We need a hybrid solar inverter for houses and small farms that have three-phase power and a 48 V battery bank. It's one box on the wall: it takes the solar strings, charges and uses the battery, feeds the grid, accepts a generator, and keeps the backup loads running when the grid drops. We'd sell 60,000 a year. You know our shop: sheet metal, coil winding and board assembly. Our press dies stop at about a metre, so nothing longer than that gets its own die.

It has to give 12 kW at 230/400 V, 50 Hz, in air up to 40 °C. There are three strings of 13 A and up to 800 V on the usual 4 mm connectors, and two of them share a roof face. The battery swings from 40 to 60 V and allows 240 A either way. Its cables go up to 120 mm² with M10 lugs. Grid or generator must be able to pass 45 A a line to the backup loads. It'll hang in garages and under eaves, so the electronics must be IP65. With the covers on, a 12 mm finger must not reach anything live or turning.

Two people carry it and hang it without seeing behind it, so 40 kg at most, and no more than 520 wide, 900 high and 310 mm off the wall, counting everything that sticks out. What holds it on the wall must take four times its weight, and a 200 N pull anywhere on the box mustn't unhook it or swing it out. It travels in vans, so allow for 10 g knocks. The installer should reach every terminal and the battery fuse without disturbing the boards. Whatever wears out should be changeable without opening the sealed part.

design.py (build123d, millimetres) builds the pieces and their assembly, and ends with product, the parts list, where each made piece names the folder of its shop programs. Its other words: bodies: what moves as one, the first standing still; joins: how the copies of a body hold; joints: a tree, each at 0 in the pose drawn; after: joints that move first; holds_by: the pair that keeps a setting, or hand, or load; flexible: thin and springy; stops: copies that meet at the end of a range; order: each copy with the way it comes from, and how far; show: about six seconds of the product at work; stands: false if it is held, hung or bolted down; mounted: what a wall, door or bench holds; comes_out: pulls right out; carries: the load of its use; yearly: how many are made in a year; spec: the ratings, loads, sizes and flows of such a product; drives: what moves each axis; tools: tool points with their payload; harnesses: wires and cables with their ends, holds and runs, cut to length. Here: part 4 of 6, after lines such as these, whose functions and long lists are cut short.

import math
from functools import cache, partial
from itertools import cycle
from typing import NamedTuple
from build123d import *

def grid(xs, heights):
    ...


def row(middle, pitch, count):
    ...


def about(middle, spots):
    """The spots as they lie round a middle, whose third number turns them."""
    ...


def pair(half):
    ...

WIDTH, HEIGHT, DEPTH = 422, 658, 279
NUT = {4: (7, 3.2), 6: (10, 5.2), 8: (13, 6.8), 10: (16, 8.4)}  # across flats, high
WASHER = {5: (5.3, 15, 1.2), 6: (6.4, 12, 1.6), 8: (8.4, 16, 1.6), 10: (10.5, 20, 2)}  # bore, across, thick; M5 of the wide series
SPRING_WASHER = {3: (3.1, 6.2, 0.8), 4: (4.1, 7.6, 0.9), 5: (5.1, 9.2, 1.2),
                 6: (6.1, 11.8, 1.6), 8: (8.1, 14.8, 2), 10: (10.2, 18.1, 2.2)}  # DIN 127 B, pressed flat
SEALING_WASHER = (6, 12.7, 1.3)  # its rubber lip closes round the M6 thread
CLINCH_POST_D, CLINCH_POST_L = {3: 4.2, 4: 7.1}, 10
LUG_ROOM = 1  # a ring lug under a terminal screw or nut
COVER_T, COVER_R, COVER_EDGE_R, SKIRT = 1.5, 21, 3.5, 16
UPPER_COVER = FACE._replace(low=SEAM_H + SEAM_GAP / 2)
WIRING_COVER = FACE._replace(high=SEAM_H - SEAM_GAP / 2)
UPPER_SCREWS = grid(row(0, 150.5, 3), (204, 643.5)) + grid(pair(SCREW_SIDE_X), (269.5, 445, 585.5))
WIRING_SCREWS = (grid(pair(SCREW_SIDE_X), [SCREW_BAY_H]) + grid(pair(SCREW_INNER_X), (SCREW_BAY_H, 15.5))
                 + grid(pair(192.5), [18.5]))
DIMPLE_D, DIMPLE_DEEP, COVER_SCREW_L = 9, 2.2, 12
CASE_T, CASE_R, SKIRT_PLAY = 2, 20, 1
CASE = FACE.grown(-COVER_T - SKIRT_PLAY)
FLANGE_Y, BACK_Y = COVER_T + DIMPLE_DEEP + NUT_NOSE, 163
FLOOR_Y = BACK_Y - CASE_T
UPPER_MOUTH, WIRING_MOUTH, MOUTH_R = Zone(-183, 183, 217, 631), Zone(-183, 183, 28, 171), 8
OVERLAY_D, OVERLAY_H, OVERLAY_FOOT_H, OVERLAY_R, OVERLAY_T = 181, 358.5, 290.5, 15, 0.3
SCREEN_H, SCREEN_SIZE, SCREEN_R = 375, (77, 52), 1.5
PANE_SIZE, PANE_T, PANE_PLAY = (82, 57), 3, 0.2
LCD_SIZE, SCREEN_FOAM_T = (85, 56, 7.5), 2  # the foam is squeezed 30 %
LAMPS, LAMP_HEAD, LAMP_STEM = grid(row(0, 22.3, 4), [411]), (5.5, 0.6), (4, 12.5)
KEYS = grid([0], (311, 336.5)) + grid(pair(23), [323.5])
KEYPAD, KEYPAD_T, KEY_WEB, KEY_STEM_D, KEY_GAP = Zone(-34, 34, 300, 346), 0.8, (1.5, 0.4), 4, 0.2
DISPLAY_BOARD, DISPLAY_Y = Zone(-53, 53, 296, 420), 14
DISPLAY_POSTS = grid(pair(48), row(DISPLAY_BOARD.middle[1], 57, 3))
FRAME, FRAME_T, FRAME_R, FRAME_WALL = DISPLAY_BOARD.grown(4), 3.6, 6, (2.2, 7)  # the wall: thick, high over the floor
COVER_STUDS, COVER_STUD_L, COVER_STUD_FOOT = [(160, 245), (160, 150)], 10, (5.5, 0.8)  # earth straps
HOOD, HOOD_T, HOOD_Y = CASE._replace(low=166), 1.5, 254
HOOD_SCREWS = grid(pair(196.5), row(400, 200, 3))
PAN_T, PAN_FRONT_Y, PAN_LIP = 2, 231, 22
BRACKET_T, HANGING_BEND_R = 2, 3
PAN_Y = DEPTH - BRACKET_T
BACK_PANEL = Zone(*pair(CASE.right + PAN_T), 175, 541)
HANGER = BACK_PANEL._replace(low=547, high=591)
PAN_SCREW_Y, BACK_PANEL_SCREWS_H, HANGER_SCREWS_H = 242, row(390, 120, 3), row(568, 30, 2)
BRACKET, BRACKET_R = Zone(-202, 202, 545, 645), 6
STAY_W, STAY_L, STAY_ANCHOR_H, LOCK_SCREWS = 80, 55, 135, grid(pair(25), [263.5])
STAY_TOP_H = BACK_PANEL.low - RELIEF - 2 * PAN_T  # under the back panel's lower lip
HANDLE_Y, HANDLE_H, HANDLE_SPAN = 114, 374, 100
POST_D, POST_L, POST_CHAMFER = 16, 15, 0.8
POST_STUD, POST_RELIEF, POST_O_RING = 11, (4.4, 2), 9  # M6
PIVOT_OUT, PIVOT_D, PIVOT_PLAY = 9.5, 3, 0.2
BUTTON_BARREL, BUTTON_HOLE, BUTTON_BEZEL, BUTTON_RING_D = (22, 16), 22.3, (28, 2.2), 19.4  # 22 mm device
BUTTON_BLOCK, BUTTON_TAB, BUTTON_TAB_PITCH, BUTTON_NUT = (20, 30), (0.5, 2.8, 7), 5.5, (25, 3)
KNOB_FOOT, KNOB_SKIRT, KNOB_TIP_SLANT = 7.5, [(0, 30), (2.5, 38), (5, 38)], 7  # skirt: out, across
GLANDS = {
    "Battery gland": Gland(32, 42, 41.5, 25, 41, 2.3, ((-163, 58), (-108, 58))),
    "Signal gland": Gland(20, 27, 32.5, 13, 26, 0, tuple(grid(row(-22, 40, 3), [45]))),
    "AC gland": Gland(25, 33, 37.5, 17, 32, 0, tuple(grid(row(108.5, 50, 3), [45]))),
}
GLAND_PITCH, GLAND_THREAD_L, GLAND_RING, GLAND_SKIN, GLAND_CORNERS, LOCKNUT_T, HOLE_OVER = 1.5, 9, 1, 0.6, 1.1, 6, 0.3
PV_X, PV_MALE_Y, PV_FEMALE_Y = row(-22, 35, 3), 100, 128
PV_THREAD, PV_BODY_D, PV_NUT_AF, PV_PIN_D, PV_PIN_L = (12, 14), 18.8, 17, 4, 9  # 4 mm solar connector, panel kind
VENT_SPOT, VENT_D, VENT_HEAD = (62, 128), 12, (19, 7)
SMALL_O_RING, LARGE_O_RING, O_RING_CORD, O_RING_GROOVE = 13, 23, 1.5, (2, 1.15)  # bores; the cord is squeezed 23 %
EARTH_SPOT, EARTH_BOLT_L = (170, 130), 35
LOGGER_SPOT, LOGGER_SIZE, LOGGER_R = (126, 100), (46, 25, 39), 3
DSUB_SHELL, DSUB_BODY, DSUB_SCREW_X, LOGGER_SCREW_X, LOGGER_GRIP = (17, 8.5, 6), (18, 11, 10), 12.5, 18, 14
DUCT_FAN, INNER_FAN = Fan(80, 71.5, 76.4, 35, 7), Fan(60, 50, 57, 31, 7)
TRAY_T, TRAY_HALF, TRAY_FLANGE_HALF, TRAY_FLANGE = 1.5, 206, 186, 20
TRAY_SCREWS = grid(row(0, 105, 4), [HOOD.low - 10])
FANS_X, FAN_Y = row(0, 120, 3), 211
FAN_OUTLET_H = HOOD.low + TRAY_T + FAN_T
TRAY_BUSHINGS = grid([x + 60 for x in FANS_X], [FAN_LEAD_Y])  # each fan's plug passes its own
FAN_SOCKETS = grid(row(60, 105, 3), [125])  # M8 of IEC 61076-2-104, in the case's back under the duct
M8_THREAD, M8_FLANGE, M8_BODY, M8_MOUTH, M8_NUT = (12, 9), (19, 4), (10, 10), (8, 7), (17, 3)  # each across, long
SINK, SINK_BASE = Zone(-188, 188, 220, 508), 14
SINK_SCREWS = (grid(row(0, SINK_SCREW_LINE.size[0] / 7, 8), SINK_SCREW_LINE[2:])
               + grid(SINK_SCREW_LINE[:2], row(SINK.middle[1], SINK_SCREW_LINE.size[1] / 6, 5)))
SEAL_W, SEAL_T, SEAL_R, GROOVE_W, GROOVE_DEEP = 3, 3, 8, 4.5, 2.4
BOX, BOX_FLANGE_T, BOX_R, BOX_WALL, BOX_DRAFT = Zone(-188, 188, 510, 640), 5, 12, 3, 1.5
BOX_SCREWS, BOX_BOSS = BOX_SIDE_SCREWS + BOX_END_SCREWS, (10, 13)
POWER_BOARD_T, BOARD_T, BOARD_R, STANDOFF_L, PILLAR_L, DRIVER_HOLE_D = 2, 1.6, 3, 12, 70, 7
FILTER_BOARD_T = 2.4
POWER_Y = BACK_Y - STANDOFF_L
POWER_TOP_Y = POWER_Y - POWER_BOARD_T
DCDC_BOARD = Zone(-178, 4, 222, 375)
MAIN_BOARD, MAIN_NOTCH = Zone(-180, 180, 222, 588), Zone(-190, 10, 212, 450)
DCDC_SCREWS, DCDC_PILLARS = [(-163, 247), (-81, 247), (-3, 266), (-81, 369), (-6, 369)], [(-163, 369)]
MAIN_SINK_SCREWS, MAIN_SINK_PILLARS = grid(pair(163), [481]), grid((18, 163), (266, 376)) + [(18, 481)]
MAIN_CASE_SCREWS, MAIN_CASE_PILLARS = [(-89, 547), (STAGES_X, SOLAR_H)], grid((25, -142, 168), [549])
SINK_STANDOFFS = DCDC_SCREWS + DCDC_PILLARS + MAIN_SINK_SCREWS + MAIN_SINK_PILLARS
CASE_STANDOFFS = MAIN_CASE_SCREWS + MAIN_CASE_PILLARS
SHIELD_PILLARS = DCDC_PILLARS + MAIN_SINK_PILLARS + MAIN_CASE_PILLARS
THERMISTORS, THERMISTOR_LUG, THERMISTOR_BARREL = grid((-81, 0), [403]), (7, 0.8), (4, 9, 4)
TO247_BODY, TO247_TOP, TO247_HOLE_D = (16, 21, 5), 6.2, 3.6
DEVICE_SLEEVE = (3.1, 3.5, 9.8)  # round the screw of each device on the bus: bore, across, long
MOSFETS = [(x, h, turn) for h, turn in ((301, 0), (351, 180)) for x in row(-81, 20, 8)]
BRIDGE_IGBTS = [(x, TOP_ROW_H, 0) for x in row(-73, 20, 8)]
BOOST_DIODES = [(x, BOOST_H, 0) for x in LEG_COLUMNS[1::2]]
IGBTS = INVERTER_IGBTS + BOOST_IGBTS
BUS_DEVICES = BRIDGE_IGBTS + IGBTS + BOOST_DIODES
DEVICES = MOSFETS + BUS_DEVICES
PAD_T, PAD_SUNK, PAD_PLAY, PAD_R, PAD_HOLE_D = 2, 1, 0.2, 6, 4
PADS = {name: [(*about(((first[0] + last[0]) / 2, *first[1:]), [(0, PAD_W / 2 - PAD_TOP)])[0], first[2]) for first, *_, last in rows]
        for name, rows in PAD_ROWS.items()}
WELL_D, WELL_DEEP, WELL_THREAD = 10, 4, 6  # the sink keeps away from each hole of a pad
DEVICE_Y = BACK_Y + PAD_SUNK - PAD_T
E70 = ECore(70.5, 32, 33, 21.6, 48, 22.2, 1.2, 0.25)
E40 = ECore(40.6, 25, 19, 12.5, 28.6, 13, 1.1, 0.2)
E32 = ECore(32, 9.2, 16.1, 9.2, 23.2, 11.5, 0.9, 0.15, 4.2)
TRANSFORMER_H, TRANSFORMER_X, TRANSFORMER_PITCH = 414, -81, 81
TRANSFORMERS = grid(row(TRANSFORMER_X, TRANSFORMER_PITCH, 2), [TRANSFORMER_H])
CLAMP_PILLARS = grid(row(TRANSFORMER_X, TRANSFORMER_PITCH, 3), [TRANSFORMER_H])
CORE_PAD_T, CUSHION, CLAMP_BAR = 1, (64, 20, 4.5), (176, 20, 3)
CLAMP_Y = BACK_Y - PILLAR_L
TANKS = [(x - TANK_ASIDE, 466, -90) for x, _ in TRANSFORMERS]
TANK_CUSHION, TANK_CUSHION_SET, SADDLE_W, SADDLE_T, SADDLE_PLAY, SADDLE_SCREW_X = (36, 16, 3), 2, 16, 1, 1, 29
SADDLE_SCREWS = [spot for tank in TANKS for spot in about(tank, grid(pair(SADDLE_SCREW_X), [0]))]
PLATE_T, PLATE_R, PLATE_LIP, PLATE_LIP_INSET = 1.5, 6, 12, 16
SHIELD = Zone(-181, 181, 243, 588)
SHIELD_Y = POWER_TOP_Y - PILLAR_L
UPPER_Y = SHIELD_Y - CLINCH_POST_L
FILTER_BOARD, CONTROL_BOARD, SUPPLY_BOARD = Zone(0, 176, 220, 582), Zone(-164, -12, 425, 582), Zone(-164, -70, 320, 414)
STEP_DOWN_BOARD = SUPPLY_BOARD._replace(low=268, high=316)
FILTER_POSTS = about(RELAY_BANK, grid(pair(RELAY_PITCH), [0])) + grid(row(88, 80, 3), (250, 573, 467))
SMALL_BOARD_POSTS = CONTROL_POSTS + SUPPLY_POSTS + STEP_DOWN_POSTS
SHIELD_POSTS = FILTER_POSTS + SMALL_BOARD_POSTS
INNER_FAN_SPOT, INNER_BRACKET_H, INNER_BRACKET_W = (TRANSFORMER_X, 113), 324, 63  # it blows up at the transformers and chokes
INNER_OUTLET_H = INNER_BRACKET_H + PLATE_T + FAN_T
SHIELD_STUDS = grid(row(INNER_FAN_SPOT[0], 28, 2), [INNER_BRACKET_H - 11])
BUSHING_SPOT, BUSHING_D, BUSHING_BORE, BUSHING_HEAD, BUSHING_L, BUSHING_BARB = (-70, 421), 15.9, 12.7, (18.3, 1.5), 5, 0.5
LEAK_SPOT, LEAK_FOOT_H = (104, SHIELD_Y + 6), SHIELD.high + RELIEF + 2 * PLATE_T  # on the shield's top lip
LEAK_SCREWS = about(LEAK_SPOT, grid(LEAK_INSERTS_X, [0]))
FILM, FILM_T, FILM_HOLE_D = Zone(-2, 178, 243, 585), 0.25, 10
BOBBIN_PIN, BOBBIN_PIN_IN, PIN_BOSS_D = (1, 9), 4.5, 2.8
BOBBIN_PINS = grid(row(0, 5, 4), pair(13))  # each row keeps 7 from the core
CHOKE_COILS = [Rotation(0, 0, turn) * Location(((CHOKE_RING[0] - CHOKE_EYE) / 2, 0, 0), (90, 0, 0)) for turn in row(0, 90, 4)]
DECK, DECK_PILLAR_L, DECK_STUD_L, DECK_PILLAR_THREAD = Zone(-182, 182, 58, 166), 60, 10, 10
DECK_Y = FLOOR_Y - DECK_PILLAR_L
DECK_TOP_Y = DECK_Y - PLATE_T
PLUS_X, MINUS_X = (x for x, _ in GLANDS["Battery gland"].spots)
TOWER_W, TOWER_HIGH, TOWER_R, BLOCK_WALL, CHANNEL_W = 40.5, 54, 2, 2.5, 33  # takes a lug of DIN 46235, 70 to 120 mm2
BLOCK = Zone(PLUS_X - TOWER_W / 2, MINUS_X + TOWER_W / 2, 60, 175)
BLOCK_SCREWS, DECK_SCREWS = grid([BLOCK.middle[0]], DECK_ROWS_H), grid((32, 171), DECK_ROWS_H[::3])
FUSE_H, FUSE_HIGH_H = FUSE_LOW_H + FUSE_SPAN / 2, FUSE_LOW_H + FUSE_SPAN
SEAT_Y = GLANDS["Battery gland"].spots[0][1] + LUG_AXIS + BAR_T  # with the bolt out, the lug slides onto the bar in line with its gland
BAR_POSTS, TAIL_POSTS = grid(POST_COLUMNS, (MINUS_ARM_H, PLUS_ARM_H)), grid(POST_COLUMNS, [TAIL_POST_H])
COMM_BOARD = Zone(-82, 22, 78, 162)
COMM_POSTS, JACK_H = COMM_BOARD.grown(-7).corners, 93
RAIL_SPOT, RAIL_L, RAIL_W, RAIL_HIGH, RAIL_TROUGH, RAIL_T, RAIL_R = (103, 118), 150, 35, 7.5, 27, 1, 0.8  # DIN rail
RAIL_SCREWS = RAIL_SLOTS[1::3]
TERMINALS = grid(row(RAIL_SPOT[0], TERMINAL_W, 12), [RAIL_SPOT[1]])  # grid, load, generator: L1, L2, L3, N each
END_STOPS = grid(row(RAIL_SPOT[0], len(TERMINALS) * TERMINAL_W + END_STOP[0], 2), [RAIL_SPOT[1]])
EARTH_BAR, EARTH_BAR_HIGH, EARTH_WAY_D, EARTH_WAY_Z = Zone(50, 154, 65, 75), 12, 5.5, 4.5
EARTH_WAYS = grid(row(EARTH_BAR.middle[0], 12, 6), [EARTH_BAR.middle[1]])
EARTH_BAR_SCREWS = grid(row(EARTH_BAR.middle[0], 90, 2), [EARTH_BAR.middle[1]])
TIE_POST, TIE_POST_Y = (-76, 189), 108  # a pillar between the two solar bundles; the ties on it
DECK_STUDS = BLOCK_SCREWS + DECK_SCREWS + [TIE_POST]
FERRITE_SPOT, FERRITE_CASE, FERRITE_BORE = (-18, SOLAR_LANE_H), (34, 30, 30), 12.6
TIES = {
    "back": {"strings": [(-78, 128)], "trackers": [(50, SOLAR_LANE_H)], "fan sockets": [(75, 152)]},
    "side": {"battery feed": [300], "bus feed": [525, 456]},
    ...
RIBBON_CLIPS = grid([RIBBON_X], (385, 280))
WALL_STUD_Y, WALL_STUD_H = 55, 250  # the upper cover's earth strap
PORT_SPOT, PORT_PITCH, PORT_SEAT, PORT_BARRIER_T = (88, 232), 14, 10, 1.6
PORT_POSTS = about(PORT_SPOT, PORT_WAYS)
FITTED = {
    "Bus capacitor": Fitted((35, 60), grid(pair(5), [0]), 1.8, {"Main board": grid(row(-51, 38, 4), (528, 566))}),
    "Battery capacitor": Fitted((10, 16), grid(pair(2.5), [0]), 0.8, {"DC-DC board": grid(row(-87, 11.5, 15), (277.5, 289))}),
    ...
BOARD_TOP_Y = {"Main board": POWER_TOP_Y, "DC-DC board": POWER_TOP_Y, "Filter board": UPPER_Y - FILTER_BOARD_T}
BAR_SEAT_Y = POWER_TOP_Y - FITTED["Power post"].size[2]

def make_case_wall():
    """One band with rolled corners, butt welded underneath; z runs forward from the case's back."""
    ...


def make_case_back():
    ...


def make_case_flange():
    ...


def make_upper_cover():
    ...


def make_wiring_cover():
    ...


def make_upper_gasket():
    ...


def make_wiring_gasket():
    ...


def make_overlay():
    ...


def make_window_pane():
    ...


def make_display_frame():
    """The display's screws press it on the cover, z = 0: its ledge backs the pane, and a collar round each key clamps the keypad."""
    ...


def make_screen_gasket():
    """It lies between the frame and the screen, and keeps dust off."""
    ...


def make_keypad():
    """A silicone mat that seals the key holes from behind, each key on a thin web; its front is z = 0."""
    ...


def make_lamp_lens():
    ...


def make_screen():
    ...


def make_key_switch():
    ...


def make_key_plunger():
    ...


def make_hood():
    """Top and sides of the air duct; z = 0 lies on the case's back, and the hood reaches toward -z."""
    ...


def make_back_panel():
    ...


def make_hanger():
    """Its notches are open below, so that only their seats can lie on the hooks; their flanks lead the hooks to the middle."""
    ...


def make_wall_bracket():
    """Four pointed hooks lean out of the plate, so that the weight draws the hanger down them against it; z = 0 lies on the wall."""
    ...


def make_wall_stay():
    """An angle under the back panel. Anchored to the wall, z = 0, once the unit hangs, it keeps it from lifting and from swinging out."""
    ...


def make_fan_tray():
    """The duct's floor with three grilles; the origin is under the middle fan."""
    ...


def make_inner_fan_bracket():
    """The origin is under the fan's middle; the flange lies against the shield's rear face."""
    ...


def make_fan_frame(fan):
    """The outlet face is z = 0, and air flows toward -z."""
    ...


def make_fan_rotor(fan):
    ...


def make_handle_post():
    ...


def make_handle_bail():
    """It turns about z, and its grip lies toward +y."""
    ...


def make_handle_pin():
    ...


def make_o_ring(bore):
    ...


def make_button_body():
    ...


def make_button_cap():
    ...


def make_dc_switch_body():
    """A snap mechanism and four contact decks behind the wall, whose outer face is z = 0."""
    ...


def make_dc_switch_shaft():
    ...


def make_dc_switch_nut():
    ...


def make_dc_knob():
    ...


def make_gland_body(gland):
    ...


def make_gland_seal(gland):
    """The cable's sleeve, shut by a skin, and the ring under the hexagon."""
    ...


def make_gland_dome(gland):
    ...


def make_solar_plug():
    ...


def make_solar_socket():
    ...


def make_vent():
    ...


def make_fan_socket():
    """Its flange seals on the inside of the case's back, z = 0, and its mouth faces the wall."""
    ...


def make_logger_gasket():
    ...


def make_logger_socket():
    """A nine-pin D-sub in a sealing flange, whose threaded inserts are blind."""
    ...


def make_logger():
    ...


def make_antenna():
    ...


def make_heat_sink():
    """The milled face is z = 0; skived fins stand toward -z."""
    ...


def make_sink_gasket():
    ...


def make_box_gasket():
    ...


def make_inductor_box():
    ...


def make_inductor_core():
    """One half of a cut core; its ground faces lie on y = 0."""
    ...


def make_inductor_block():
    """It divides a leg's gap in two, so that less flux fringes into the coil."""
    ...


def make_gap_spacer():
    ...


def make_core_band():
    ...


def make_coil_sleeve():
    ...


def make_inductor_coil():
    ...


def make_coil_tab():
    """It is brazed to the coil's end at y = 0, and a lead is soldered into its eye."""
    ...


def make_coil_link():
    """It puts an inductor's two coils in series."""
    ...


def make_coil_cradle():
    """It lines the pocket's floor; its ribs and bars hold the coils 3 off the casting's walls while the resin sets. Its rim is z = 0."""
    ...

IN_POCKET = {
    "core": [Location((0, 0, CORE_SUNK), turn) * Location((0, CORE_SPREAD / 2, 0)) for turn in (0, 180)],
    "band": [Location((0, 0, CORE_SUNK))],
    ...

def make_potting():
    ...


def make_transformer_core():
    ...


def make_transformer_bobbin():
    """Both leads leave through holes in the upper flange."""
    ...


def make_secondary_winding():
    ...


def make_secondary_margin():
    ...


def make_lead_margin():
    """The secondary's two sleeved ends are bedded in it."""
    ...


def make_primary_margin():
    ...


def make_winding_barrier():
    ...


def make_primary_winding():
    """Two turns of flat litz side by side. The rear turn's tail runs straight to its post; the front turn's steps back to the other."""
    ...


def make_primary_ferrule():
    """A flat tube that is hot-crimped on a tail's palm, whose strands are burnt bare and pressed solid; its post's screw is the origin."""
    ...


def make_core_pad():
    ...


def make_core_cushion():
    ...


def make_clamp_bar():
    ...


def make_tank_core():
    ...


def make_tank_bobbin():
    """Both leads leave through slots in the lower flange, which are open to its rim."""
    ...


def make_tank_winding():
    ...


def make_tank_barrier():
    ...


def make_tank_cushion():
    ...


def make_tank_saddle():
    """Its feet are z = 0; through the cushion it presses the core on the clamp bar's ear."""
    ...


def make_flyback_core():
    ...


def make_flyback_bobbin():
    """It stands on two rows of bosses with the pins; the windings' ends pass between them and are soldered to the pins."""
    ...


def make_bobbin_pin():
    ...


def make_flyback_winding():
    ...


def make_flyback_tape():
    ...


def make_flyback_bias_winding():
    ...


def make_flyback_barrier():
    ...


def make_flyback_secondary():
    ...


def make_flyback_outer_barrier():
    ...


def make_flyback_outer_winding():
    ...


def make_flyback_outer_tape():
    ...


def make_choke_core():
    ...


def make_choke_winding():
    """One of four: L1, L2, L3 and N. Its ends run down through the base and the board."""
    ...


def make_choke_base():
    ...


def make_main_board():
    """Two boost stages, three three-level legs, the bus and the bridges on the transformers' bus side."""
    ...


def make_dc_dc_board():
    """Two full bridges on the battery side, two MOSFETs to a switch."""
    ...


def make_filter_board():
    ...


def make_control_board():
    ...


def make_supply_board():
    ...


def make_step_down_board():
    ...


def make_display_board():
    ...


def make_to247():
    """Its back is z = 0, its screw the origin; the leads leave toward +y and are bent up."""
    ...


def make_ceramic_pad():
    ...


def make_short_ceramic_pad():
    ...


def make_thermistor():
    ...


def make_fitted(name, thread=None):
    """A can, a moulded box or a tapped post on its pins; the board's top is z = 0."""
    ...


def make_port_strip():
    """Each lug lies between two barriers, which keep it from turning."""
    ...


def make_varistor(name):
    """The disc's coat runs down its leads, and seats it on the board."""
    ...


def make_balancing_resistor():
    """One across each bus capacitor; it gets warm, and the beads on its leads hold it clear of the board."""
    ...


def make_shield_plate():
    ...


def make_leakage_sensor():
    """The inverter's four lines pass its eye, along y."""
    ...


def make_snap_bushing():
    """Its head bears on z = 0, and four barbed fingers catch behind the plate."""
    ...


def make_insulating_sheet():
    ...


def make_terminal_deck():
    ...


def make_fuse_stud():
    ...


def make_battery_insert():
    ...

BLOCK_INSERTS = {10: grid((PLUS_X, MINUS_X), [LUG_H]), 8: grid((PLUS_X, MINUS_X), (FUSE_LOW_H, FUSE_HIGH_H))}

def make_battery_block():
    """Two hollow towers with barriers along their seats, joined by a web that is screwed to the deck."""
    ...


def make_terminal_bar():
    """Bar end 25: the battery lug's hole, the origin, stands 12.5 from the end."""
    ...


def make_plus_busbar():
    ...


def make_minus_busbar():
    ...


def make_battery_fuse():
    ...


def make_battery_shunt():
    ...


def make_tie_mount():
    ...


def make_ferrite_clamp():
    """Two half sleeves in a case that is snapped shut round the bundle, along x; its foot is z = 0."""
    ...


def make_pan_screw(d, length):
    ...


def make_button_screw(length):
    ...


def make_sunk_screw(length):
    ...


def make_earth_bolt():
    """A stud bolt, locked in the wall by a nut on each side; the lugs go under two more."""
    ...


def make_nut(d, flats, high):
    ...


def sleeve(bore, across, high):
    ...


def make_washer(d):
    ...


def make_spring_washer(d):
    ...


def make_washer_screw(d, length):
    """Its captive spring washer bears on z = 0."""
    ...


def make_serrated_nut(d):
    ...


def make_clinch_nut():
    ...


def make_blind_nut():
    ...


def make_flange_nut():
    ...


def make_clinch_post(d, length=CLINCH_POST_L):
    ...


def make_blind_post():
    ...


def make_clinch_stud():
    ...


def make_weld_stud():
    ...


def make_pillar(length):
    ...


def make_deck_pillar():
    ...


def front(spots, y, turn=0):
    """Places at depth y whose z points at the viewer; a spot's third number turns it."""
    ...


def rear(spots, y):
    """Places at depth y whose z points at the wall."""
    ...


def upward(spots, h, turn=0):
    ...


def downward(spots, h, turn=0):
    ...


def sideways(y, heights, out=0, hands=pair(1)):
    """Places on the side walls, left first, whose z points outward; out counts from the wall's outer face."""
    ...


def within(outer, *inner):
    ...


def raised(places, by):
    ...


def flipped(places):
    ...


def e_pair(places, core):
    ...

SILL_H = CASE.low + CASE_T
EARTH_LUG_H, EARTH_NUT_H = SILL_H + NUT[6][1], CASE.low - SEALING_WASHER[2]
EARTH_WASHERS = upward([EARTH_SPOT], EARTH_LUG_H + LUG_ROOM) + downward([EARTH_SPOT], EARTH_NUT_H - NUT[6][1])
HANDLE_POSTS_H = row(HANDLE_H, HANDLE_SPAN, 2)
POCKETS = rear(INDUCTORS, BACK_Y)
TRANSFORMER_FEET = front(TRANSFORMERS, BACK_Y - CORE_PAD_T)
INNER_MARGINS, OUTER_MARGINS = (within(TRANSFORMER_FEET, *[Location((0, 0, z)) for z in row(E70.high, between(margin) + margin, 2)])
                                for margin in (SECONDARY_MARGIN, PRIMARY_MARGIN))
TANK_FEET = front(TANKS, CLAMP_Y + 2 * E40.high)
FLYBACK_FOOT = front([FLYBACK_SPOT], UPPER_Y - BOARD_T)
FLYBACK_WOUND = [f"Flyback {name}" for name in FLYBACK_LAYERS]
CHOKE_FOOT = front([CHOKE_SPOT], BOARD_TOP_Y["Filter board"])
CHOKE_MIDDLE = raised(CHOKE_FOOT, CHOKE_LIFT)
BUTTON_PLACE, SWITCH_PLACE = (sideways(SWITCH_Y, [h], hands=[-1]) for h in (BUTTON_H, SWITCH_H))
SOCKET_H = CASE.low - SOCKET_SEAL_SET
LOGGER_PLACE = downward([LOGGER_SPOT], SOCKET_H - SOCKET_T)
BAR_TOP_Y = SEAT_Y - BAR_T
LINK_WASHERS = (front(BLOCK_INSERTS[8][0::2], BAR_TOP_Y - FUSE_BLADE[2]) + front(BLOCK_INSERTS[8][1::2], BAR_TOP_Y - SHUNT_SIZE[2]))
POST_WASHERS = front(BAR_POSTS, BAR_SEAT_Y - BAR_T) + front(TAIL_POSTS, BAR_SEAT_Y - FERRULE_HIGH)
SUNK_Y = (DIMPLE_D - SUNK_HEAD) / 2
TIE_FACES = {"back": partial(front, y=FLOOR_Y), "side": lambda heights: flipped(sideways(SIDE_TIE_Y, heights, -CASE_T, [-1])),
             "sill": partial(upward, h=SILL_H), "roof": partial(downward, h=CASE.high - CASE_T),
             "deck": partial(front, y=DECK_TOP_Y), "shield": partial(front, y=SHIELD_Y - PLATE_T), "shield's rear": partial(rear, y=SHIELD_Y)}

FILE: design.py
TIE_MOUNTS = [(face, wires, place) for face in TIES for wires, spots in TIES[face].items() for place in TIE_FACES[face](spots)]
WALL_STUD = flipped(sideways(WALL_STUD_Y, [WALL_STUD_H], -CASE_T, [1]))

PLACES = {
    "Case wall": front([CASE.middle], BACK_Y),
    "Case back": front([CASE.middle], BACK_Y),
    "Case flange": front([CASE.middle], FLANGE_Y + CASE_T),
    "Flange nut": rear(UPPER_SCREWS + WIRING_SCREWS, FLANGE_Y + CASE_T),
    "Back nut": front(HOOD_SCREWS + TRAY_SCREWS, FLOOR_Y),
    "Case standoff": front(CASE_STANDOFFS, BACK_Y),
    "Deck stud": front(DECK_STUDS, BACK_Y),
    "Upper cover": front([UPPER_COVER.middle], 0),
    "Wiring cover": front([WIRING_COVER.middle], 0),
    "Upper gasket": rear([UPPER_MOUTH.middle], COVER_T),
    "Wiring gasket": rear([WIRING_MOUTH.middle], COVER_T),
    "Upper cover screw": front(UPPER_SCREWS, SUNK_Y),
    "Wiring cover screw": front(WIRING_SCREWS, SUNK_Y),
    "Cover earth stud": rear(COVER_STUDS, COVER_T),
    "Cover earth nut": rear(COVER_STUDS, COVER_T + COVER_STUD_FOOT[1] + LUG_ROOM),
    "Overlay": front([(0, OVERLAY_H)], 0),
    "Window pane": front([(0, SCREEN_H)], PANE_T),
    "Display frame": rear([FRAME.middle], COVER_T),
    "Keypad": front([KEYPAD.middle], COVER_T),
    "Lamp lens": front(LAMPS[:-1], -OVERLAY_T),
    "Alarm lens": front(LAMPS[-1:], -OVERLAY_T),
    "Display standoff": rear(DISPLAY_POSTS, 0),
    "Display board": front([DISPLAY_BOARD.middle], DISPLAY_Y + BOARD_T),
    "Display screw": rear(DISPLAY_POSTS, DISPLAY_Y + BOARD_T),
    "Screen": front([(0, SCREEN_H)], DISPLAY_Y),
    "Screen gasket": front([(0, SCREEN_H)], DISPLAY_Y - LCD_SIZE[2]),
    "Key switch": front(KEYS, DISPLAY_Y),
    "Key plunger": front(KEYS, DISPLAY_Y),
    "Hood": front([HOOD.middle], BACK_Y),
    "Hood screw": rear(HOOD_SCREWS, BACK_Y + HOOD_T),
    "Hood nut": flipped(sideways(PAN_SCREW_Y, BACK_PANEL_SCREWS_H + HANGER_SCREWS_H, -HOOD_T)),
    "Back panel": front([BACK_PANEL.middle], PAN_Y),
    "Hanger": front([HANGER.middle], PAN_Y),
    "Panel screw": sideways(PAN_SCREW_Y, BACK_PANEL_SCREWS_H + HANGER_SCREWS_H, PAN_T),
    "Wall bracket": front([BRACKET.middle], DEPTH),
    "Wall stay": front([(0, STAY_TOP_H)], DEPTH),
    "Stay nut": upward(LOCK_SCREWS, STAY_TOP_H + PAN_T),
    "Lock screw": downward(LOCK_SCREWS, STAY_TOP_H - BRACKET_T),
    "Fan tray": upward([(0, FAN_Y)], HOOD.low),
    "Tray screw": rear(TRAY_SCREWS, BACK_Y + TRAY_T),
    "Fan frame": downward(grid(FANS_X, [FAN_Y]), FAN_OUTLET_H),
    "Fan rotor": downward(grid(FANS_X, [FAN_Y]), FAN_OUTLET_H),
    "Fan screw": downward([spot for x in FANS_X for spot in about((x, FAN_Y), DUCT_FAN.holes)], HOOD.low),
    "Tray bushing": downward(TRAY_BUSHINGS, HOOD.low),
    "Fan socket": front(FAN_SOCKETS, FLOOR_Y),
    "Fan socket O-ring": front(FAN_SOCKETS, FLOOR_Y - O_RING_GROOVE[1] / 2),
    "Fan socket nut": rear(FAN_SOCKETS, BACK_Y),
    "Handle post": (sideways(HANDLE_Y, HANDLE_POSTS_H, hands=[-1])
                    + within(sideways(HANDLE_Y, HANDLE_POSTS_H, hands=[1]), Rotation(0, 0, 180))),
    "Handle O-ring": sideways(HANDLE_Y, HANDLE_POSTS_H, O_RING_GROOVE[1] / 2),
    "Handle nut": flipped(sideways(HANDLE_Y, HANDLE_POSTS_H, -CASE_T)),
    "Handle pin": within(sideways(HANDLE_Y, HANDLE_POSTS_H, PIVOT_OUT), Location((0, POST_D / 2, 0), (90, 0, 0))),
    "Handle bail": upward(grid(pair(CASE.right + PIVOT_OUT), [HANDLE_Y]), HANDLE_H),
    "Button body": BUTTON_PLACE,
    "Button cap": BUTTON_PLACE,
    "Button nut": flipped(raised(BUTTON_PLACE, -CASE_T)),
    "DC switch body": SWITCH_PLACE,
    "DC switch shaft": SWITCH_PLACE,
    "DC switch nut": SWITCH_PLACE,
    "Switch O-ring": raised(BUTTON_PLACE, O_RING_GROOVE[1] / 2) + raised(SWITCH_PLACE, -CASE_T - O_RING_GROOVE[1] / 2),
    "DC knob": raised(SWITCH_PLACE, KNOB_FOOT),
    **{f"{name} {part}": downward(gland.spots, CASE.low) for name, gland in GLANDS.items() for part in ("body", "seal", "dome")},
    **{f"{name} locknut": upward(gland.spots, SILL_H) for name, gland in GLANDS.items()},
    "Solar plug": downward(grid(PV_X, [PV_MALE_Y]), CASE.low),
    "Solar socket": downward(grid(PV_X, [PV_FEMALE_Y]), CASE.low),
    "Solar locknut": upward(grid(PV_X, (PV_MALE_Y, PV_FEMALE_Y)), SILL_H),
    "Vent": downward([VENT_SPOT], CASE.low),
    "Vent locknut": upward([VENT_SPOT], SILL_H),
    "Fitting O-ring": downward(grid(PV_X, (PV_MALE_Y, PV_FEMALE_Y)) + [VENT_SPOT], CASE.low - O_RING_GROOVE[1] / 2),
    "Earth bolt": upward([EARTH_SPOT], CASE.low + CASE_T / 2),
    "Earth washer": EARTH_WASHERS,
    "Earth sealing washer": downward([EARTH_SPOT], CASE.low),
    "Earth lock washer": raised(EARTH_WASHERS, WASHER[6][2]),
    "Earth nut": upward([EARTH_SPOT], SILL_H) + downward([EARTH_SPOT], EARTH_NUT_H) + raised(EARTH_WASHERS, WASHER[6][2] + SPRING_WASHER[6][2]),
    "Logger gasket": downward([LOGGER_SPOT], CASE.low),
    "Logger socket": downward([LOGGER_SPOT], SOCKET_H),
    "Socket screw": upward(grid(row(LOGGER_SPOT[0], 2 * DSUB_SCREW_X, 2), [LOGGER_SPOT[1]]), SILL_H),
    "Logger": LOGGER_PLACE,
    "Antenna": raised(LOGGER_PLACE, LOGGER_SIZE[2]),
    "Logger screw": within(LOGGER_PLACE, *[Location((x, 0, LOGGER_GRIP)) for x in pair(LOGGER_SCREW_X)]),
    "Heat sink": front([SINK.middle], BACK_Y),
    "Sink gasket": front([SINK.middle], BACK_Y + GROOVE_DEEP),
    "Sink screw": front(SINK_SCREWS, FLOOR_Y),
    "Inductor box": rear([BOX.middle], BACK_Y),
    "Box gasket": front([BOX.middle], BACK_Y + GROOVE_DEEP),
    "Box screw": front(BOX_SCREWS, FLOOR_Y),
    "Inductor core": within(POCKETS, *IN_POCKET["core"]),
    "Core band": within(POCKETS, *IN_POCKET["band"]),
    **dict.fromkeys(("Inductor block", "Coil sleeve", "Inductor coil"), within(POCKETS, *IN_POCKET["leg"])),
    "Gap spacer": within(POCKETS, *IN_POCKET["gap"]),
    "Coil tab": within(POCKETS, *IN_POCKET["tab"]),
    "Coil link": within(POCKETS, *IN_POCKET["link"]),
    "Coil cradle": within(POCKETS, *IN_POCKET["cradle"]),
    "Potting": POCKETS,
    "Core pad": front(TRANSFORMERS, BACK_Y),
    "Transformer core": e_pair(TRANSFORMER_FEET, E70),
    **dict.fromkeys(("Transformer bobbin", "Secondary winding", "Winding barrier", "Primary winding"), raised(TRANSFORMER_FEET, E70.high)),
    "Secondary margin": INNER_MARGINS[0::2],
    "Lead margin": INNER_MARGINS[1::2],
    "Primary margin": OUTER_MARGINS,
    "Primary ferrule": front(TAIL_POSTS, BAR_SEAT_Y),
    "Core cushion": raised(TRANSFORMER_FEET, 2 * E70.high),
    "Clamp pillar": front(CLAMP_PILLARS, BACK_Y),
    "Clamp bar": front([(TRANSFORMER_X, TRANSFORMER_H)], CLAMP_Y),
    "Clamp screw": front(CLAMP_PILLARS, CLAMP_Y - CLAMP_BAR[2]),
    "Tank core": e_pair(TANK_FEET, E40),
    **dict.fromkeys(("Tank bobbin", "Tank winding", "Tank barrier"), raised(TANK_FEET, E40.high)),
    "Tank cushion": raised(TANK_FEET, -TANK_CUSHION_SET),
    "Tank saddle": flipped(front(TANKS, CLAMP_Y)),
    "Saddle screw": rear(SADDLE_SCREWS, CLAMP_Y + SADDLE_T),
    "Saddle nut": front(SADDLE_SCREWS, CLAMP_Y - CLAMP_BAR[2]),
    "Sink standoff": front(SINK_STANDOFFS, BACK_Y),
    **{name: front(spots, BACK_Y + PAD_SUNK) for name, spots in PADS.items()},
    "MOSFET": front(MOSFETS, DEVICE_Y),
    "Bridge IGBT": front(BRIDGE_IGBTS, DEVICE_Y),
    "IGBT": front(IGBTS, DEVICE_Y),
    "Boost diode": front(BOOST_DIODES, DEVICE_Y),
    "Device sleeve": front(BUS_DEVICES, BACK_Y + WELL_DEEP),
    "Device screw": front(DEVICES, DEVICE_Y - TO247_BODY[2]),
    "Thermistor": front(THERMISTORS, BACK_Y),
    "Thermistor screw": front(THERMISTORS, BACK_Y - THERMISTOR_LUG[1]),
    "Main board": front([MAIN_BOARD.middle], POWER_Y),
    "DC-DC board": front([DCDC_BOARD.middle], POWER_Y),
    "Power board screw": front(DCDC_SCREWS + MAIN_SINK_SCREWS + MAIN_CASE_SCREWS, POWER_TOP_Y),
    **{name: [place for on, spots in part.spots.items() for place in front(spots, BOARD_TOP_Y[on])] for name, part in FITTED.items()},
    "Power post flat washer": POST_WASHERS,
    "Power post washer": raised(POST_WASHERS, WASHER[5][2]),
    "Power post screw": raised(POST_WASHERS, WASHER[5][2] + SPRING_WASHER[5][2]),
    "Shield pillar": front(SHIELD_PILLARS, POWER_TOP_Y),
    "Shield plate": front([SHIELD.middle], SHIELD_Y),
    "Shield screw": front(SHIELD_PILLARS, SHIELD_Y - PLATE_T),
    "Shield standoff": front(SHIELD_POSTS, SHIELD_Y),
    "Shield stud": rear(SHIELD_STUDS, SHIELD_Y - PLATE_T),
    "Shield bushing": front([BUSHING_SPOT], SHIELD_Y - PLATE_T),
    "Inner fan bracket": upward([INNER_FAN_SPOT], INNER_BRACKET_H),
    "Inner fan nut": rear(SHIELD_STUDS, SHIELD_Y + PLATE_T),
    **dict.fromkeys(("Inner fan frame", "Inner fan rotor"), downward([INNER_FAN_SPOT], INNER_OUTLET_H)),
    "Inner fan screw": downward(about(INNER_FAN_SPOT, INNER_FAN.holes), INNER_BRACKET_H),
    "Leakage sensor": upward([LEAK_SPOT], LEAK_FOOT_H),
    "Sensor screw": downward(LEAK_SCREWS, LEAK_FOOT_H - PLATE_T),
    "Insulating sheet": front([FILM.middle], SHIELD_Y - PLATE_T),
    "Filter board": front([FILTER_BOARD.middle], UPPER_Y),
    "Control board": front([CONTROL_BOARD.middle], UPPER_Y),
    "Supply board": front([SUPPLY_BOARD.middle], UPPER_Y),
    "Step-down board": front([STEP_DOWN_BOARD.middle], UPPER_Y),
    "Board screw": front(FILTER_POSTS, UPPER_Y - FILTER_BOARD_T) + front(SMALL_BOARD_POSTS, UPPER_Y - BOARD_T),
    "Choke base": CHOKE_FOOT,
    "Choke core": CHOKE_MIDDLE,
    "Choke winding": within(CHOKE_MIDDLE, *CHOKE_COILS),
    "Flyback core": e_pair(FLYBACK_FOOT, E32),
    **dict.fromkeys(("Flyback bobbin", *FLYBACK_WOUND), raised(FLYBACK_FOOT, E32.high)),
    "Bobbin pin": within(FLYBACK_FOOT, *[Location((x, y, BOBBIN_PIN_IN)) for x, y in BOBBIN_PINS]),
    "Deck pillar": front(BLOCK_SCREWS + DECK_SCREWS, FLOOR_Y),
    "Terminal deck": front([DECK.middle], DECK_Y),
    "Deck screw": front(DECK_SCREWS, DECK_TOP_Y),
    "Deck standoff": front(COMM_POSTS, DECK_Y),
    "Deck nut": rear(RAIL_SCREWS + EARTH_BAR_SCREWS, DECK_Y),
    "Battery block": front([BLOCK.middle], DECK_TOP_Y),
    "Block screw": front(BLOCK_SCREWS, DECK_TOP_Y - BLOCK_WALL),
    "Battery insert": front(BLOCK_INSERTS[10], SEAT_Y),
    "Fuse stud": front(BLOCK_INSERTS[8], SEAT_Y),
    "Terminal bar": front(BLOCK_INSERTS[10], SEAT_Y),
    "Plus busbar": front([(PLUS_X, FUSE_HIGH_H)], SEAT_Y),
    "Minus busbar": front([(MINUS_X, FUSE_HIGH_H)], SEAT_Y),
    "Battery fuse": front([(PLUS_X, FUSE_H)], BAR_TOP_Y),
    "Battery shunt": front([(MINUS_X, FUSE_H)], BAR_TOP_Y),
    "Fuse washer": LINK_WASHERS,
    "Fuse lock washer": raised(LINK_WASHERS, WASHER[8][2]),
    "Fuse nut": raised(LINK_WASHERS, WASHER[8][2] + SPRING_WASHER[8][2]),
    "Battery washer": front(BLOCK_INSERTS[10], BAR_TOP_Y),
    "Battery lock washer": front(BLOCK_INSERTS[10], BAR_TOP_Y - WASHER[10][2]),
    "Battery bolt": front(BLOCK_INSERTS[10], BAR_TOP_Y - WASHER[10][2] - SPRING_WASHER[10][2]),
    "Communication board": front([COMM_BOARD.middle], DECK_Y - CLINCH_POST_L),
    "Communication screw": front(COMM_POSTS, DECK_Y - CLINCH_POST_L - BOARD_T),
    "Terminal rail": front([RAIL_SPOT], DECK_TOP_Y),
    "Rail screw": front(RAIL_SCREWS, DECK_TOP_Y - RAIL_T),
    "AC terminal": front(TERMINALS, DECK_TOP_Y - RAIL_HIGH),
    "End stop": front(END_STOPS, DECK_TOP_Y - RAIL_HIGH),
    "Earth bar": front([EARTH_BAR.middle], DECK_TOP_Y),
    "Earth bar screw": front(EARTH_BAR_SCREWS, DECK_TOP_Y - EARTH_BAR_HIGH),
    "Earth way screw": front(EARTH_WAYS, DECK_TOP_Y - EARTH_BAR_HIGH - EARTH_WAY_Z),
    "Wall earth stud": WALL_STUD,
    "Wall earth nut": raised(WALL_STUD, COVER_STUD_FOOT[1] + LUG_ROOM),
    "Tie mount": [place for _, _, place in TIE_MOUNTS],
    "Tie post": front([TIE_POST], FLOOR_Y),
    "Ferrite clamp": front([FERRITE_SPOT], FLOOR_Y),
    "Ribbon clip": front(RIBBON_CLIPS, SHIELD_Y - PLATE_T),
}
PLACES["Wire post screw"] = (raised(PLACES["Wire post"], FITTED["Wire post"].size[2] + LUG_ROOM)
                             + front(PORT_POSTS, BOARD_TOP_Y["Filter board"] - PORT_SEAT - LUG_ROOM))


def copies(name, piece):
    return [place * piece for place in PLACES[name]]


def make_gland_locknut(gland):
    return make_nut(gland.thread, gland.nut_flats, LOCKNUT_T)


if __name__ == "__main__":
    assembly = Compound(children=[
        *copies("Case wall", make_case_wall()),  # Case wall
        *copies("Case back", make_case_back()),  # Case back
        *copies("Case flange", make_case_flange()),  # Case flange
        *copies("Flange nut", make_flange_nut()),  # Flange nut
        *copies("Back nut", make_blind_nut()),  # Back nut
        *copies("Case standoff", make_blind_post()),  # Case standoff
        *copies("Deck stud", make_clinch_stud()),  # Deck stud
        *copies("Wall earth stud", make_weld_stud()),  # Wall earth stud
        *copies("Wall earth nut", make_serrated_nut(4)),  # Wall earth nut
        *copies("Tie mount", make_tie_mount()),  # Tie mount
        *copies("Tie post", make_deck_pillar()),  # Tie post
        *copies("Ferrite clamp", make_ferrite_clamp()),  # Ferrite clamp
        *copies("Upper cover", make_upper_cover()),  # Upper cover
        *copies("Wiring cover", make_wiring_cover()),  # Wiring cover
        *copies("Upper gasket", make_upper_gasket()),  # Upper gasket
        *copies("Wiring gasket", make_wiring_gasket()),  # Wiring gasket
        *copies("Upper cover screw", make_sunk_screw(COVER_SCREW_L)),  # Upper cover screw
        *copies("Wiring cover screw", make_sunk_screw(COVER_SCREW_L)),  # Wiring cover screw
        *copies("Cover earth stud", make_weld_stud()),  # Cover earth stud
        *copies("Cover earth nut", make_serrated_nut(4)),  # Cover earth nut
        *copies("Overlay", make_overlay()),  # Overlay
        *copies("Window pane", make_window_pane()),  # Window pane
        *copies("Display frame", make_display_frame()),  # Display frame
        *copies("Keypad", make_keypad()),  # Keypad
        *copies("Lamp lens", make_lamp_lens()),  # Lamp lens
        *copies("Alarm lens", make_lamp_lens()),  # Alarm lens
        *copies("Display standoff", make_clinch_post(3, DISPLAY_Y)),  # Display standoff
        *copies("Display board", make_display_board()),  # Display board
        *copies("Display screw", make_pan_screw(3, 6)),  # Display screw
        *copies("Screen", make_screen()),  # Screen
        *copies("Screen gasket", make_screen_gasket()),  # Screen gasket
        *copies("Key switch", make_key_switch()),  # Key switch
        *copies("Key plunger", make_key_plunger()),  # Key plunger
        *copies("Hood", make_hood()),  # Hood
        *copies("Hood screw", make_button_screw(8)),  # Hood screw
        *copies("Hood nut", make_clinch_nut()),  # Hood nut
        *copies("Back panel", make_back_panel()),  # Back panel
        *copies("Hanger", make_hanger()),  # Hanger
        *copies("Panel screw", make_button_screw(8)),  # Panel screw
        *copies("Wall bracket", make_wall_bracket()),  # Wall bracket
        *copies("Wall stay", make_wall_stay()),  # Wall stay
        *copies("Stay nut", make_clinch_nut()),  # Stay nut
        *copies("Lock screw", make_button_screw(8)),  # Lock screw
        *copies("Fan tray", make_fan_tray()),  # Fan tray
        *copies("Tray screw", make_button_screw(8)),  # Tray screw
        *copies("Fan frame", make_fan_frame(DUCT_FAN)),  # Fan frame
        *copies("Fan rotor", make_fan_rotor(DUCT_FAN)),  # Fan rotor
        *copies("Fan screw", make_pan_screw(5, 8)),  # Fan screw
        *copies("Tray bushing", make_snap_bushing()),  # Tray bushing
        *copies("Fan socket", make_fan_socket()),  # Fan socket
        *copies("Fan socket O-ring", make_o_ring(SMALL_O_RING)),  # Fan socket O-ring
        *copies("Fan socket nut", make_nut(M8_THREAD[0], *M8_NUT)),  # Fan socket nut
        *copies("Handle post", make_handle_post()),  # Handle post
        *copies("Handle O-ring", make_o_ring(POST_O_RING)),  # Handle O-ring
        *copies("Handle nut", make_serrated_nut(6)),  # Handle nut
        *copies("Handle pin", make_handle_pin()),  # Handle pin
        *copies("Handle bail", make_handle_bail()),  # Handle bail
        *copies("Button body", make_button_body()),  # Button body
        *copies("Button cap", make_button_cap()),  # Button cap

        *copies("Button nut", make_nut(BUTTON_BARREL[0], *BUTTON_NUT)),  # Button nut
        *copies("DC switch body", make_dc_switch_body()),  # DC switch body
        *copies("DC switch shaft", make_dc_switch_shaft()),  # DC switch shaft
        *copies("DC switch nut", make_dc_switch_nut()),  # DC switch nut
        *copies("DC knob", make_dc_knob()),  # DC knob
        *copies("Switch O-ring", make_o_ring(LARGE_O_RING)),  # Switch O-ring
        *copies("Battery gland body", make_gland_body(GLANDS["Battery gland"])),  # Battery gland body
        *copies("Battery gland seal", make_gland_seal(GLANDS["Battery gland"])),  # Battery gland seal
        *copies("Battery gland dome", make_gland_dome(GLANDS["Battery gland"])),  # Battery gland dome
        *copies("Signal gland body", make_gland_body(GLANDS["Signal gland"])),  # Signal gland body
        *copies("Signal gland seal", make_gland_seal(GLANDS["Signal gland"])),  # Signal gland seal
        *copies("Signal gland dome", make_gland_dome(GLANDS["Signal gland"])),  # Signal gland dome
        *copies("AC gland body", make_gland_body(GLANDS["AC gland"])),  # AC gland body
        *copies("AC gland seal", make_gland_seal(GLANDS["AC gland"])),  # AC gland seal
        *copies("AC gland dome", make_gland_dome(GLANDS["AC gland"])),  # AC gland dome
        *copies("Battery gland locknut", make_gland_locknut(GLANDS["Battery gland"])),  # Battery gland locknut
        *copies("Signal gland locknut", make_gland_locknut(GLANDS["Signal gland"])),  # Signal gland locknut
        *copies("AC gland locknut", make_gland_locknut(GLANDS["AC gland"])),  # AC gland locknut
        *copies("Solar plug", make_solar_plug()),  # Solar plug
        *copies("Solar socket", make_solar_socket()),  # Solar socket
        *copies("Solar locknut", make_nut(PV_THREAD[0], PV_NUT_AF, LOCKNUT_T)),  # Solar locknut
        *copies("Vent", make_vent()),  # Vent
        *copies("Vent locknut", make_nut(VENT_D, PV_NUT_AF, LOCKNUT_T)),  # Vent locknut
        *copies("Fitting O-ring", make_o_ring(SMALL_O_RING)),  # Fitting O-ring
        *copies("Earth bolt", make_earth_bolt()),  # Earth bolt
        *copies("Earth washer", make_washer(6)),  # Earth washer
        *copies("Earth lock washer", make_spring_washer(6)),  # Earth lock washer
        *copies("Earth sealing washer", sleeve(*SEALING_WASHER)),  # Earth sealing washer
        *copies("Earth nut", make_nut(6, *NUT[6])),  # Earth nut
        *copies("Logger gasket", make_logger_gasket()),  # Logger gasket
        *copies("Logger socket", make_logger_socket()),  # Logger socket
        *copies("Socket screw", make_pan_screw(3, 8)),  # Socket screw
        *copies("Logger", make_logger()),  # Logger
        *copies("Antenna", make_antenna()),  # Antenna
        *copies("Logger screw", make_pan_screw(3, 20)),  # Logger screw
        *copies("Heat sink", make_heat_sink()),  # Heat sink
        *copies("Sink gasket", make_sink_gasket()),  # Sink gasket
        *copies("Sink screw", make_button_screw(8)),  # Sink screw
        *copies("Inductor box", make_inductor_box()),  # Inductor box
        *copies("Box gasket", make_box_gasket()),  # Box gasket
        *copies("Box screw", make_button_screw(8)),  # Box screw
        *copies("Inductor core", make_inductor_core()),  # Inductor core
        *copies("Core band", make_core_band()),  # Core band
        *copies("Inductor block", make_inductor_block()),  # Inductor block
        *copies("Gap spacer", make_gap_spacer()),  # Gap spacer
        *copies("Coil sleeve", make_coil_sleeve()),  # Coil sleeve
        *copies("Inductor coil", make_inductor_coil()),  # Inductor coil
        *copies("Coil tab", make_coil_tab()),  # Coil tab
        *copies("Coil link", make_coil_link()),  # Coil link
        *copies("Coil cradle", make_coil_cradle()),  # Coil cradle
        *copies("Potting", make_potting()),  # Potting
        *copies("Core pad", make_core_pad()),  # Core pad
        *copies("Transformer core", make_transformer_core()),  # Transformer core
        *copies("Transformer bobbin", make_transformer_bobbin()),  # Transformer bobbin
        *copies("Secondary winding", make_secondary_winding()),  # Secondary winding
        *copies("Secondary margin", make_secondary_margin()),  # Secondary margin
        *copies("Lead margin", make_lead_margin()),  # Lead margin
        *copies("Winding barrier", make_winding_barrier()),  # Winding barrier
        *copies("Primary winding", make_primary_winding()),  # Primary winding
        *copies("Primary margin", make_primary_margin()),  # Primary margin
        *copies("Primary ferrule", make_primary_ferrule()),  # Primary ferrule
        *copies("Core cushion", make_core_cushion()),  # Core cushion
        *copies("Clamp pillar", make_pillar(PILLAR_L)),  # Clamp pillar
        *copies("Clamp bar", make_clamp_bar()),  # Clamp bar
        *copies("Clamp screw", make_pan_screw(4, 8)),  # Clamp screw
        *copies("Tank core", make_tank_core()),  # Tank core
        *copies("Tank bobbin", make_tank_bobbin()),  # Tank bobbin
        *copies("Tank winding", make_tank_winding()),  # Tank winding
        *copies("Tank barrier", make_tank_barrier()),  # Tank barrier
        *copies("Tank cushion", make_tank_cushion()),  # Tank cushion
        *copies("Tank saddle", make_tank_saddle()),  # Tank saddle
        *copies("Saddle screw", make_pan_screw(4, 8)),  # Saddle screw
        *copies("Saddle nut", make_clinch_nut()),  # Saddle nut
        *copies("Sink standoff", make_pillar(STANDOFF_L)),  # Sink standoff
        *copies("Ceramic pad", make_ceramic_pad()),  # Ceramic pad
        *copies("Short ceramic pad", make_short_ceramic_pad()),  # Short ceramic pad
        *copies("MOSFET", make_to247()),  # MOSFET
        *copies("Bridge IGBT", make_to247()),  # Bridge IGBT
        *copies("IGBT", make_to247()),  # IGBT
        *copies("Boost diode", make_to247()),  # Boost diode
        *copies("Device sleeve", sleeve(*DEVICE_SLEEVE)),  # Device sleeve
        *copies("Device screw", make_washer_screw(3, 16)),  # Device screw
        *copies("Thermistor", make_thermistor()),  # Thermistor
        *copies("Thermistor screw", make_pan_screw(3, 6)),  # Thermistor screw
        *copies("Main board", make_main_board()),  # Main board
        *copies("DC-DC board", make_dc_dc_board()),  # DC-DC board
        *copies("Power board screw", make_pan_screw(4, 8)),  # Power board screw
        *copies("Bus capacitor", make_fitted("Bus capacitor")),  # Bus capacitor
        *copies("Battery capacitor", make_fitted("Battery capacitor")),  # Battery capacitor
        *copies("Film capacitor", make_fitted("Film capacitor")),  # Film capacitor
        *copies("Filter capacitor", make_fitted("Filter capacitor")),  # Filter capacitor
        *copies("Resonant capacitor", make_fitted("Resonant capacitor")),  # Resonant capacitor
        *copies("Safety capacitor", make_fitted("Safety capacitor")),  # Safety capacitor
        *copies("Current sensor", make_fitted("Current sensor")),  # Current sensor
        *copies("Relay", make_fitted("Relay")),  # Relay
        *copies("Varistor", make_varistor("Varistor")),  # Varistor
        *copies("Solar varistor", make_varistor("Solar varistor")),  # Solar varistor
        *copies("Solar capacitor", make_fitted("Solar capacitor")),  # Solar capacitor
        *copies("Balancing resistor", make_balancing_resistor()),  # Balancing resistor
        *copies("Power post", make_fitted("Power post", 5)),  # Power post
        *copies("Wire post", make_fitted("Wire post", 4)),  # Wire post
        *copies("Port strip", make_port_strip()),  # Port strip
        *copies("Power post flat washer", make_washer(5)),  # Power post flat washer
        *copies("Power post washer", make_spring_washer(5)),  # Power post washer
        *copies("Power post screw", make_pan_screw(5, 14)),  # Power post screw
        *copies("Shield pillar", make_pillar(PILLAR_L)),  # Shield pillar
        *copies("Shield plate", make_shield_plate()),  # Shield plate
        *copies("Shield screw", make_pan_screw(4, 8)),  # Shield screw
        *copies("Shield standoff", make_clinch_post(4)),  # Shield standoff
        *copies("Shield stud", make_clinch_stud()),  # Shield stud
        *copies("Shield bushing", make_snap_bushing()),  # Shield bushing
        *copies("Inner fan bracket", make_inner_fan_bracket()),  # Inner fan bracket
        *copies("Inner fan nut", make_serrated_nut(4)),  # Inner fan nut
        *copies("Inner fan frame", make_fan_frame(INNER_FAN)),  # Inner fan frame
        *copies("Inner fan rotor", make_fan_rotor(INNER_FAN)),  # Inner fan rotor
        *copies("Inner fan screw", make_pan_screw(5, 8)),  # Inner fan screw
        *copies("Insulating sheet", make_insulating_sheet()),  # Insulating sheet
        *copies("Leakage sensor", make_leakage_sensor()),  # Leakage sensor
        *copies("Sensor screw", make_pan_screw(3, 8)),  # Sensor screw
        *copies("Filter board", make_filter_board()),  # Filter board
        *copies("Control board", make_control_board()),  # Control board
        *copies("Supply board", make_supply_board()),  # Supply board
        *copies("Step-down board", make_step_down_board()),  # Step-down board
        *copies("Board screw", make_pan_screw(4, 8)),  # Board screw
        *copies("Choke base", make_choke_base()),  # Choke base
        *copies("Choke core", make_choke_core()),  # Choke core
        *copies("Choke winding", make_choke_winding()),  # Choke winding
        *copies("Flyback core", make_flyback_core()),  # Flyback core
        *copies("Flyback bobbin", make_flyback_bobbin()),  # Flyback bobbin
        *copies("Flyback winding", make_flyback_winding()),  # Flyback winding
        *copies("Flyback tape", make_flyback_tape()),  # Flyback tape
        *copies("Flyback bias winding", make_flyback_bias_winding()),  # Flyback bias winding
        *copies("Flyback barrier", make_flyback_barrier()),  # Flyback barrier
        *copies("Flyback secondary", make_flyback_secondary()),  # Flyback secondary
        *copies("Flyback outer barrier", make_flyback_outer_barrier()),  # Flyback outer barrier
        *copies("Flyback outer winding", make_flyback_outer_winding()),  # Flyback outer winding
        *copies("Flyback outer tape", make_flyback_outer_tape()),  # Flyback outer tape
        *copies("Bobbin pin", make_bobbin_pin()),  # Bobbin pin
        *copies("Deck pillar", make_deck_pillar()),  # Deck pillar
        *copies("Terminal deck", make_terminal_deck()),  # Terminal deck
        *copies("Deck screw", make_pan_screw(4, 8)),  # Deck screw
        *copies("Deck standoff", make_clinch_post(4)),  # Deck standoff
        *copies("Deck nut", make_clinch_nut()),  # Deck nut
        *copies("Battery block", make_battery_block()),  # Battery block
        *copies("Block screw", make_pan_screw(4, 10)),  # Block screw
        *copies("Battery insert", make_battery_insert()),  # Battery insert
        *copies("Fuse stud", make_fuse_stud()),  # Fuse stud
        *copies("Terminal bar", make_terminal_bar()),  # Terminal bar
        *copies("Plus busbar", make_plus_busbar()),  # Plus busbar
        *copies("Minus busbar", make_minus_busbar()),  # Minus busbar
        *copies("Battery fuse", make_battery_fuse()),  # Battery fuse
        *copies("Battery shunt", make_battery_shunt()),  # Battery shunt
        *copies("Fuse washer", make_washer(8)),  # Fuse washer
        *copies("Fuse lock washer", make_spring_washer(8)),  # Fuse lock washer
        *copies("Fuse nut", make_nut(8, *NUT[8])),  # Fuse nut
        *copies("Battery washer", make_washer(10)),  # Battery washer
